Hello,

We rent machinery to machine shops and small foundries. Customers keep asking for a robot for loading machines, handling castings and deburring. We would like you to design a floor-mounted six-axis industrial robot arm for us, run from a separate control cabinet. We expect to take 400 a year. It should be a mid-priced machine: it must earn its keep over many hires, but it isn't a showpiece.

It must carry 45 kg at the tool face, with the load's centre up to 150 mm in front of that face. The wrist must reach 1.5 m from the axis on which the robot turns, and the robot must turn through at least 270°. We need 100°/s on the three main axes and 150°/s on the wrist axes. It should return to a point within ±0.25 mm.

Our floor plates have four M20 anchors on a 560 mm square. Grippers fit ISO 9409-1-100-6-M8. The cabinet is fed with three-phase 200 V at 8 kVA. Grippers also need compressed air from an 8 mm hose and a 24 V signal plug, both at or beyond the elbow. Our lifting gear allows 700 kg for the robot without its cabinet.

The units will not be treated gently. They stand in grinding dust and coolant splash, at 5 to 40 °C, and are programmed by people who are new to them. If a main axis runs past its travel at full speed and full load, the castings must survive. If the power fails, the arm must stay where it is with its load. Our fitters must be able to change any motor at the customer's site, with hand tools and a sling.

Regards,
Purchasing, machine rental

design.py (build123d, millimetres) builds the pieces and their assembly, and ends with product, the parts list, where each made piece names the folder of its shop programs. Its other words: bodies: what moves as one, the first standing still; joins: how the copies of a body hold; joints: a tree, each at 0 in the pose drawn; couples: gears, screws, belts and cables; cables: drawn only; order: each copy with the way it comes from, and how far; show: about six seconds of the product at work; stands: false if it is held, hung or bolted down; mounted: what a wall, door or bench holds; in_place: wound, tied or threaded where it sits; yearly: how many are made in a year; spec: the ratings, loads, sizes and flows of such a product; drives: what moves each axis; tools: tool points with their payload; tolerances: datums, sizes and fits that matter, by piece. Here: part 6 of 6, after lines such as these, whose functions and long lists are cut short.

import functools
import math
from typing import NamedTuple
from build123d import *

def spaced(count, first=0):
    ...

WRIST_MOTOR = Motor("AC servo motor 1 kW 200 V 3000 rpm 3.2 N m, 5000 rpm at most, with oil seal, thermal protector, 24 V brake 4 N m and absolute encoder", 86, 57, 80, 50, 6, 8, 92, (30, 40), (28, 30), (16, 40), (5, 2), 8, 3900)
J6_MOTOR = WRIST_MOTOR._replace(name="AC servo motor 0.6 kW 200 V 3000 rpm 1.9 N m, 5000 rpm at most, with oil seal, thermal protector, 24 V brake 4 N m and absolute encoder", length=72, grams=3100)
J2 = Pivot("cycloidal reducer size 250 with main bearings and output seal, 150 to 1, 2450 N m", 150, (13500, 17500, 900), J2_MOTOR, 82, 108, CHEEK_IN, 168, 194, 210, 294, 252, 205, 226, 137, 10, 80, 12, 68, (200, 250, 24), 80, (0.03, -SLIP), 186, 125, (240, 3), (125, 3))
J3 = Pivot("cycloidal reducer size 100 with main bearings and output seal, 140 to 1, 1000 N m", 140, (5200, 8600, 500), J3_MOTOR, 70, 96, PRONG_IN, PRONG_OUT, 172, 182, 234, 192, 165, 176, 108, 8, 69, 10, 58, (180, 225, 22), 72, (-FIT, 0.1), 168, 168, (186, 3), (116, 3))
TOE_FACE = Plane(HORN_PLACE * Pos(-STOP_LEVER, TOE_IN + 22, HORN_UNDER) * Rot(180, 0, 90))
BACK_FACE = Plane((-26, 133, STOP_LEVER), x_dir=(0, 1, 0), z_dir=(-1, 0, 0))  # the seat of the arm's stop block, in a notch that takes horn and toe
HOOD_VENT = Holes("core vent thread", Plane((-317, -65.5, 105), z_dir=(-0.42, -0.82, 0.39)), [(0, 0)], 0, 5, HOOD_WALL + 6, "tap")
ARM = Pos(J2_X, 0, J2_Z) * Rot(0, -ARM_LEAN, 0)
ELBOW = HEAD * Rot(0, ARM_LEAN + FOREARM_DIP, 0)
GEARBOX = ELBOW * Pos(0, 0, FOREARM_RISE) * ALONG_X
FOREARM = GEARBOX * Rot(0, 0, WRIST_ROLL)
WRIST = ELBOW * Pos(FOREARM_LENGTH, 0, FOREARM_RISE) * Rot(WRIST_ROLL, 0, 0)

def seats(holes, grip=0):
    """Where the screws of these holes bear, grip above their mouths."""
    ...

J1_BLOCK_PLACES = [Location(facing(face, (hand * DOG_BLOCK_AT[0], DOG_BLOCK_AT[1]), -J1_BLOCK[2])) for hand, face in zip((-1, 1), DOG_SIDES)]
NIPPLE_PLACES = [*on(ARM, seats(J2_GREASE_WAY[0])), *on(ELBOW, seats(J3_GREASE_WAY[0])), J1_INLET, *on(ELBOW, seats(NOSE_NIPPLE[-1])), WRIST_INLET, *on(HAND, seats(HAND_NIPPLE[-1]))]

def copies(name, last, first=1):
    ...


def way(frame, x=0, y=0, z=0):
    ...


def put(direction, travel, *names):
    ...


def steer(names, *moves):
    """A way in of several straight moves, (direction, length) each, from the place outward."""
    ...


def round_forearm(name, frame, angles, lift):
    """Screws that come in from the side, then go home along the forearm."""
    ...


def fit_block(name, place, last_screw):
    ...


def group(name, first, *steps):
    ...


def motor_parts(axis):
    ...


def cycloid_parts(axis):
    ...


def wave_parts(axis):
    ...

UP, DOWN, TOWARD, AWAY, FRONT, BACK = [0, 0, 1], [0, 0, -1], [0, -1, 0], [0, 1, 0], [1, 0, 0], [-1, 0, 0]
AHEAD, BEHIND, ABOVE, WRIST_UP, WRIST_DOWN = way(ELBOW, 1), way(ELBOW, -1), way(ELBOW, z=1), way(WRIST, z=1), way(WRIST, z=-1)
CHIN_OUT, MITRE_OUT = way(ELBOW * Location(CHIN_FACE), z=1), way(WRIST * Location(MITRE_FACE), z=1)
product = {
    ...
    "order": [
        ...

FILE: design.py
        put(UP, 240, "Cable sleeve-1"), put(UP, 80, "J1 lip seal-1"), put(UP, 40, *copies("Eye bolt", 4)),
        group("ring", ["Stop ring-1"], put(UP, 30, "Zero pointer-1"), put(UP, 30, *copies("Pointer screw", 2))),
        put(UP, 80, "@ring"), put(UP, 50, *copies("Ring screw", 8), *copies("Boss screw", 2)), put(TOWARD, 60, "Plug seal-5"), put(TOWARD, 70, "Grease plug-5"),
        put(UP, 60, *copies("Lug dowel", 2)), put(UP, 40, "Stop lug-1"), put(DOWN, 280, *copies("Lug screw", 2)),
        group("J1 motor", motor_parts("J1"), put(DOWN, 80, "J1 pinion-1"), put(DOWN, 20, "J1 pinion washer-1"), put(DOWN, 40, "J1 pinion screw-1")),
        group("J1 gear case", ["J1 gear case-1"], put(DOWN, 100, "Sleeve lip seal-1"), put(DOWN, 100, "Wear sleeve-1"), put(UP, 30, "Grease nipple-3", "Blanking plug-3")),
        group("turret", cycloid_parts("J1"), put(DOWN, 20, "Flange dowel-1"), put(UP, 30, "Centre gear-1"), put(UP, 60, *copies("Centre gear screw", 6)), put(UP, 30, "Centre bearing inner ring-1", "Centre bearing outer ring-1"),
              put(UP, 100, "@J1 gear case"), put(DOWN, 100, *copies("J1 case screw", 2)), put(UP, 20, "J1 motor O-ring-1"), put(UP, 100, "@J1 motor"), put(UP, 250, *copies("J1 motor screw", 4)),
              put(UP, 250, "Cable bracket-1"), put(UP, 30, *copies("Bracket screw", 2)), put(FRONT, 30, "Cable guide-1"), put(FRONT, 30, *copies("Cable disc screw", 4, 3)), put(BACK, 20, *copies("Cable disc nut", 2)),
              put(UP, 260, "Turret-1"), put(DOWN, 200, *copies("Turret screw", 14))),

        # The base stands on a raised open stand for what goes in from below; the dowel lines up the carrier's threads.
        put(UP, 220, "@turret"), put(DOWN, 60, *copies("J1 carrier screw", 12)), put(DOWN, 60, "Cable tie-1"), put(DOWN, 40, "Cable disc-1"), put(DOWN, 30, *copies("Cable disc screw", 2)),
        put(DOWN, 20, "Earth washer-1"), put(DOWN, 20, "Earth terminal-1", "Earth terminal sleeve-1"), put(DOWN, 30, "Earth screw-1"),
        *fit_block("J1 buffer-1", J1_BLOCK_PLACES[0], 2), *fit_block("J1 buffer-2", J1_BLOCK_PLACES[1], 4), *fit_block("J2 buffer-1", Location(TOE_FACE), 6),
        put(FRONT, 20, "Cheek pad screw-1"), put(AWAY, 60, "Cheek junction box-1"), put(AWAY, 60, *copies("Cheek box screw", 2)), steer(["Cheek grommet-1"], (DOWN, 60), (AWAY, 60)),
        group("lower arm", ["Lower arm-1"], put(way(ARM, z=-1), 30, "Tail plate-1"), put(way(ARM, z=-1), 40, *copies("Tail plate screw", 6)), steer(["Loop grommet-1"], (way(ARM, 1), 11), (way(ARM, 1, 0, 2), 20), (way(ARM, 1), 100)),
              steer(["Head grommet-1"], (way(ARM, z=1), 70), (AWAY, 80)), steer(["Loop clip-1"], (TOWARD, 40), (way(ARM, 1), 150)), steer(["Loop clip screw-1"], (TOWARD, 60), (way(ARM, 1), 150)),
              put(way(ARM, 1), 90, *copies("J3 buffer", 2), "Core plug-1"), put(way(ARM, -1), 90, *copies("J3 buffer", 4, 3)), *fit_block("J2 buffer-2", ARM * Location(BACK_FACE), 8),
              put(way(NIPPLE_PLACES[0], z=1), 20, "Grease nipple-1")),
        put(way(ARM, z=1), 600, "@lower arm"),
        group("J2 reducer", cycloid_parts("J2"), put(AWAY, 70, "Flange dowel-2", *copies("Flange dowel", 7, 6))), group("J3 reducer", cycloid_parts("J3"), put(AWAY, 90, "Flange dowel-3", *copies("Flange dowel", 9, 8))),
        put(TOWARD, 120, "J2 hub O-ring-1"), put(TOWARD, 120, "@J2 reducer"), put(TOWARD, 120, *copies("J2 carrier screw", 12), *copies("J2 case screw", 4)),
        put(AWAY, 280, "J2 hub O-ring-2"), put(AWAY, 340, *motor_parts("J2")), put(AWAY, 290, *copies("J2 motor screw", 4)), put(TOWARD, 70, "J2 input screw-1"),
        group("shoulder trunnion", ["Shoulder trunnion-1"], put(TOWARD, 40, "Shoulder bearing inner ring-1", "Shoulder bearing outer ring-1")), put(AWAY, 100, "@shoulder trunnion"),
        put(AWAY, 100, "Encoder guard-1"), put(AWAY, 100, *copies("Guard screw", 4)), {"put": ["Guard tie-1"], "in_place": "tied"},
        put(TOWARD, 20, "Shoulder O-ring-1"), put(TOWARD, 30, "Shoulder disc-1"), put(TOWARD, 70, *copies("Shoulder disc screw", 10)),
        put(AWAY, 20, "Shoulder O-ring-2"), put(AWAY, 30, "Shoulder disc-2"), put(AWAY, 70, *copies("Shoulder disc screw", 20, 11)),
        group("elbow", ["Elbow housing-1"], put(AWAY, 40, "Elbow bearing inner ring-1", "Elbow bearing outer ring-1"),
              put(BEHIND, 80, "Junction box-1"), put(BEHIND, 70, *copies("Junction box screw", 2)), put(BEHIND, 80, "Grommet-1"), put(CHIN_OUT, 30, "Air outlet-1", "Tool socket-1"),
              put(ABOVE, 60, *copies("Nut plate", 2)), put(TOWARD, 30, "Stop peg-1"), put(TOWARD, 70, "Stop peg screw-1"), put(AWAY, 30, "Stop peg-2"), put(AWAY, 70, "Stop peg screw-2"),
              put(way(ELBOW, z=-1), 20, "Grease nipple-2"), steer(["Motor plate-1"], (BEHIND, 2), (ABOVE, 220)), put(BEHIND, 30, *copies("Motor plate dowel", 2)), put(BEHIND, 30, *copies("Motor plate screw", 5))),
        put(AHEAD, 300, "@elbow"),
        put(TOWARD, 100, "J3 hub O-ring-1"), put(TOWARD, 100, "@J3 reducer"), put(TOWARD, 110, *copies("J3 carrier screw", 12)),
        put(AWAY, 100, "Elbow trunnion-1"), put(AWAY, 260, "J3 hub O-ring-2"), put(AWAY, 300, *motor_parts("J3")), put(AWAY, 260, *copies("J3 motor screw", 4)), put(TOWARD, 70, "J3 input screw-1"),
        put(TOWARD, 20, "Elbow O-ring-1"), put(TOWARD, 30, "Elbow disc-1"), put(TOWARD, 50, *copies("Elbow disc screw", 10)),
        put(AWAY, 20, "Elbow O-ring-2"), put(AWAY, 30, "Elbow disc-2"), put(AWAY, 50, *copies("Elbow disc screw", 20, 11)),
        group("tube shaft", ["Tube shaft-1"], put(AHEAD, 20, "Shaft bearing inner ring-1", "Shaft bearing outer ring-1"), put(AHEAD, 50, "Neck bearing inner ring-1", "Neck bearing outer ring-1"),
              put(AHEAD, 40, "Large shim-1"), put(WRIST_UP, 10, "Tube key-2"), put(BEHIND, 580, "Centre shaft-1"), put(AHEAD, 30, "Small shim-1"), put(WRIST_UP, 20, "Shaft key-2")),
        group("forearm tube", ["Forearm-1"], put(BEHIND, 20, "Flange dowel-4"), put(AHEAD, 60, "Flange dowel-5", "Flange dowel-10"), put(AHEAD, 20, "Tube lip seal-2")),
        group("cross shaft", ["Cross shaft-1"], put(WRIST_DOWN, 80, "Small shim-3"), put(BEHIND, 10, "Shaft key-4")),
        group("J5 unit", wave_parts("J5"), put(WRIST_UP, 20, "Flange shim-1"), put(WRIST_UP, 20, "Flanged mitre gear-1"), put(WRIST_UP, 20, "Shaft bearing inner ring-2", "Shaft bearing outer ring-2"),
              put(WRIST_UP, 20, "Bearing plate-1"), put(WRIST_UP, 30, *copies("Mitre gear screw", 6)),
              put(WRIST_DOWN, 110, "@cross shaft"), put(WRIST_UP, 30, "Small shim-2"), put(BEHIND, 8, "Shaft key-3"), put(WRIST_UP, 30, "Left mitre gear-1"), put(AHEAD, 40, "Small set screw-2")),
        group("wrist", ["Wrist housing-1"], steer(["Large mitre gear-1"], (AHEAD, 22), (WRIST_DOWN, 130)),
              put(BEHIND, 110, "@tube shaft"), put(WRIST_DOWN, 80, "Large set screw-1"),
              steer(["Right mitre gear-1"], (AHEAD, 24), (WRIST_DOWN, 110)), put(WRIST_DOWN, 90, "Small set screw-1"),
              put(BEHIND, 540, "@forearm tube"), put(BEHIND, 480, "Neck washer-1"), put(BEHIND, 300, *copies("Neck screw", 8)), put(WRIST_DOWN, 80, "@J5 unit"), put(WRIST_DOWN, 40, *copies("J5 reducer screw", 12)),
              put(WRIST_DOWN, 70, "Right mitre gear-2"), put(AHEAD, 80, "Small set screw-3"), put(WRIST_DOWN, 80, "J5 output disc-1"), put(WRIST_DOWN, 30, *copies("J5 disc screw", 12)),
              put(WRIST_DOWN, 20, "Cross bearing inner ring-1", "Cross bearing outer ring-1"), put(MITRE_OUT, 20, "Wrist cover O-ring-1"), put(MITRE_OUT, 20, "Wrist cover-1"), put(MITRE_OUT, 20, *copies("Wrist cover screw", 4))),
        group("retainer", ["Bearing retainer-1"], put(AHEAD, 20, "Collar lip seal-1")),
        group("J4 hub", ["J4 hub-1"], put(AHEAD, 30, "Tube lip seal-1")), group("J4 set", wave_parts("J4"), put(AHEAD, 20, *copies("J4 dowel", 2))),
        group("forearm", ["Collar-1"], put(AHEAD, 40, "Collar bearing inner ring-1", "Collar bearing outer ring-1"), put(AHEAD, 20, "@retainer"), put(AHEAD, 30, *copies("Retainer screw", 8)),
              put(AHEAD, 40, "@J4 hub"), put(BEHIND, 40, "J4 clamp ring-1"), put(BEHIND, 50, *copies("J4 clamp screw", 12)), put(BEHIND, 50, "@J4 set"), put(BEHIND, 60, *copies("J4 reducer screw", 12)),
              put(AHEAD, 70, *copies("Hub screw", 10)), put(BEHIND, 20, "J4 gear-1"), put(BEHIND, 80, *copies("J4 gear screw", 6)),
              put(AHEAD, 230, "@wrist"), *round_forearm("Forearm screw", FOREARM, spaced(8, 22.5), 40), put(BEHIND, 60, "Tube bearing inner ring-1", "Tube bearing outer ring-1"), put(WRIST_UP, 10, "Tube key-1"),
              put(BEHIND, 50, "J5 gear-1"), put(BEHIND, 30, "Tube circlip-1"), put(BEHIND, 30, "Shaft bearing inner ring-3", "Shaft bearing outer ring-3"),
              put(WRIST_UP, 10, "Shaft key-1"), put(BEHIND, 30, "J6 gear-1"), put(BEHIND, 20, "Shaft circlip-1")),
        put(AHEAD, 160, "@forearm"), *round_forearm("Collar screw", GEARBOX, spaced(8, 112.5), 40),
        group("J6 unit", wave_parts("J6"), put(BEHIND, 30, "J6 input shaft-1"), put(BEHIND, 70, *copies("J6 input screw", 6)), put(BEHIND, 30, "Small shim-4"), put(WRIST_UP, 10, "Shaft key-5"), put(BEHIND, 30, "Left mitre gear-2"), put(WRIST_DOWN, 20, "Small set screw-4")),
        put(WRIST_DOWN, 100, "Tilting body-1"), put(WRIST_DOWN, 40, *copies("Tilting body screw", 8)), put(AHEAD, 110, "@J6 unit"), put(AHEAD, 30, "J6 clamp ring-1"), put(AHEAD, 40, *copies("J6 reducer screw", 12)),
        put(AHEAD, 20, "Tool flange-1"), put(AHEAD, 50, *copies("Tool flange screw", 12)),
        *[step for axis, motor, washer, screw, back in (("J5", WRIST_MOTOR, 2, "Pinion screw-1", (49, 13)), ("J6", J6_MOTOR, 3, "Pinion screw-2", (32, 23)), ("J4", WRIST_MOTOR, 1, "J4 pinion screw-1", (67, 13))) for step in (
            group(f"{axis} motor", motor_parts(axis), put(AHEAD, 50, f"{axis} pinion-1"), put(AHEAD, 20, f"Pinion washer-{washer}"), put(AHEAD, 50, screw)),
            steer([f"Wrist motor O-ring-{washer}"], (BEHIND, 20), (ABOVE, 220)), steer([f"@{axis} motor"], (BEHIND, back[0]), (ABOVE, 18), (BEHIND, back[1]), (ABOVE, 200)),
            steer(copies("Wrist motor screw", 4 * washer, 4 * washer - 3), (BEHIND, motor.length + 18), (ABOVE, 14), (BEHIND, 12), (ABOVE, 200)))],
        put(AWAY, 20, "Grease nipple-4"), put(ABOVE, 30, *copies("Blanking plug", 5, 4)), put(way(WRIST, y=1), 60, *copies("Grease nipple", 6, 5), *copies("Blanking plug", 7, 6)),
        put(ABOVE, 420, "Elbow hood-1"),
        put(TOWARD, 20, *copies("Hood screw", 2)), put(AWAY, 20, *copies("Hood screw", 4, 3)), put(way(ELBOW * seats(HOOD_VENT)[0], z=1), 20, "Hood screw-5"),
        put(ABOVE, 20, "Top plate-1"), put(ABOVE, 20, *copies("Top plate screw", 3)), put(TOWARD, 20, "Square plate O-ring-1"), put(TOWARD, 20, "Square plate-1"), put(TOWARD, 30, *copies("Square plate screw", 4)),
        put(TOWARD, 20, "Plug seal-1", "Plug seal-3"), put(AWAY, 20, "Plug seal-2", "Plug seal-4"),
        put(TOWARD, 30, "Grease plug-1", "Grease plug-3", *copies("Blanking plug", 9, 8)), put(AWAY, 30, "Grease plug-2", "Grease plug-4", *copies("Blanking plug", 2)),
        put(TOWARD, 60, "Prong cover-1"), put(TOWARD, 30, *copies("Prong cover screw", 2), *copies("Prong top screw", 2)),
        put(AWAY, 60, "Prong cover-2"), put(AWAY, 30, *copies("Prong cover screw", 4, 3), *copies("Prong top screw", 4, 3)),
        put(AWAY, 60, "Cheek cover-1"), put(AWAY, 30, *copies("Cheek cover screw", 4)),
        put(BACK, 220, "Motor hatch-1"), put(UP, 20, *copies("Hatch screw", 4)), put(FRONT, 20, "Front plate-1"), put(FRONT, 20, *copies("Front plate screw", 5)),
        group("panel", ["Connector panel-1"], put(BACK, 30, "Power receptacle-1", "Signal receptacle-1", "Battery box-1", "Air inlet-1"), put(BACK, 40, *copies("Receptacle screw", 8)),
              put(FRONT, 30, *copies("Receptacle nut", 8), *copies("Battery box screw", 2), "Air inlet nut-1"),
              put(FRONT, 20, *copies("Board standoff", 4)), put(BACK, 20, *copies("Standoff screw", 4)), put(FRONT, 20, "Battery board-1"), put(FRONT, 20, *copies("Board screw", 4))),
        put(BACK, 50, "@panel"), put(BACK, 30, *copies("Panel screw", 4)), put(TOWARD, 20, "Base cover-1"), put(TOWARD, 30, *copies("Base cover screw", 4)),
    ],
    "show": [
        {"move": {"J2": 30, "J3": -30, "J4": -72, "J5": -72}, "seconds": 0.7},
        {"move": {"J2": 55, "J3": -50, "J6": 90}, "seconds": 0.9},
        {"move": {"J2": 15, "J3": -45}, "seconds": 0.9},
        {"move": {"J1": -155, "J6": -90}, "seconds": 1.6},
        {"move": {"J2": 60, "J3": -55}, "seconds": 0.9},
        {"move": {"J1": 0, "J2": 10, "J3": -20}, "seconds": 1.6},
        {"move": {"J2": 0, "J3": 0, "J4": 0, "J5": 0, "J6": 0}, "seconds": 0.6},
    ],
    "stands": False,
    "mounted": ["Base-1"],
    "tolerances": {link: {"features": [{"at": [0, joint.bearing_z + joint.bearing[2] / 2, 0], "d": joint.bearing[1] - joint.bearing_grip[1], "size": fit}]} for link, joint, fit in (("Lower arm", J2, "H7"), ("Elbow housing", J3, "JS7"))},
    "spec": {"grams": 550000, "volts": 200, "watts": 8000, "mates": [["Tool flange-1", "PCD 100"]]},  # the mass is an estimate
}
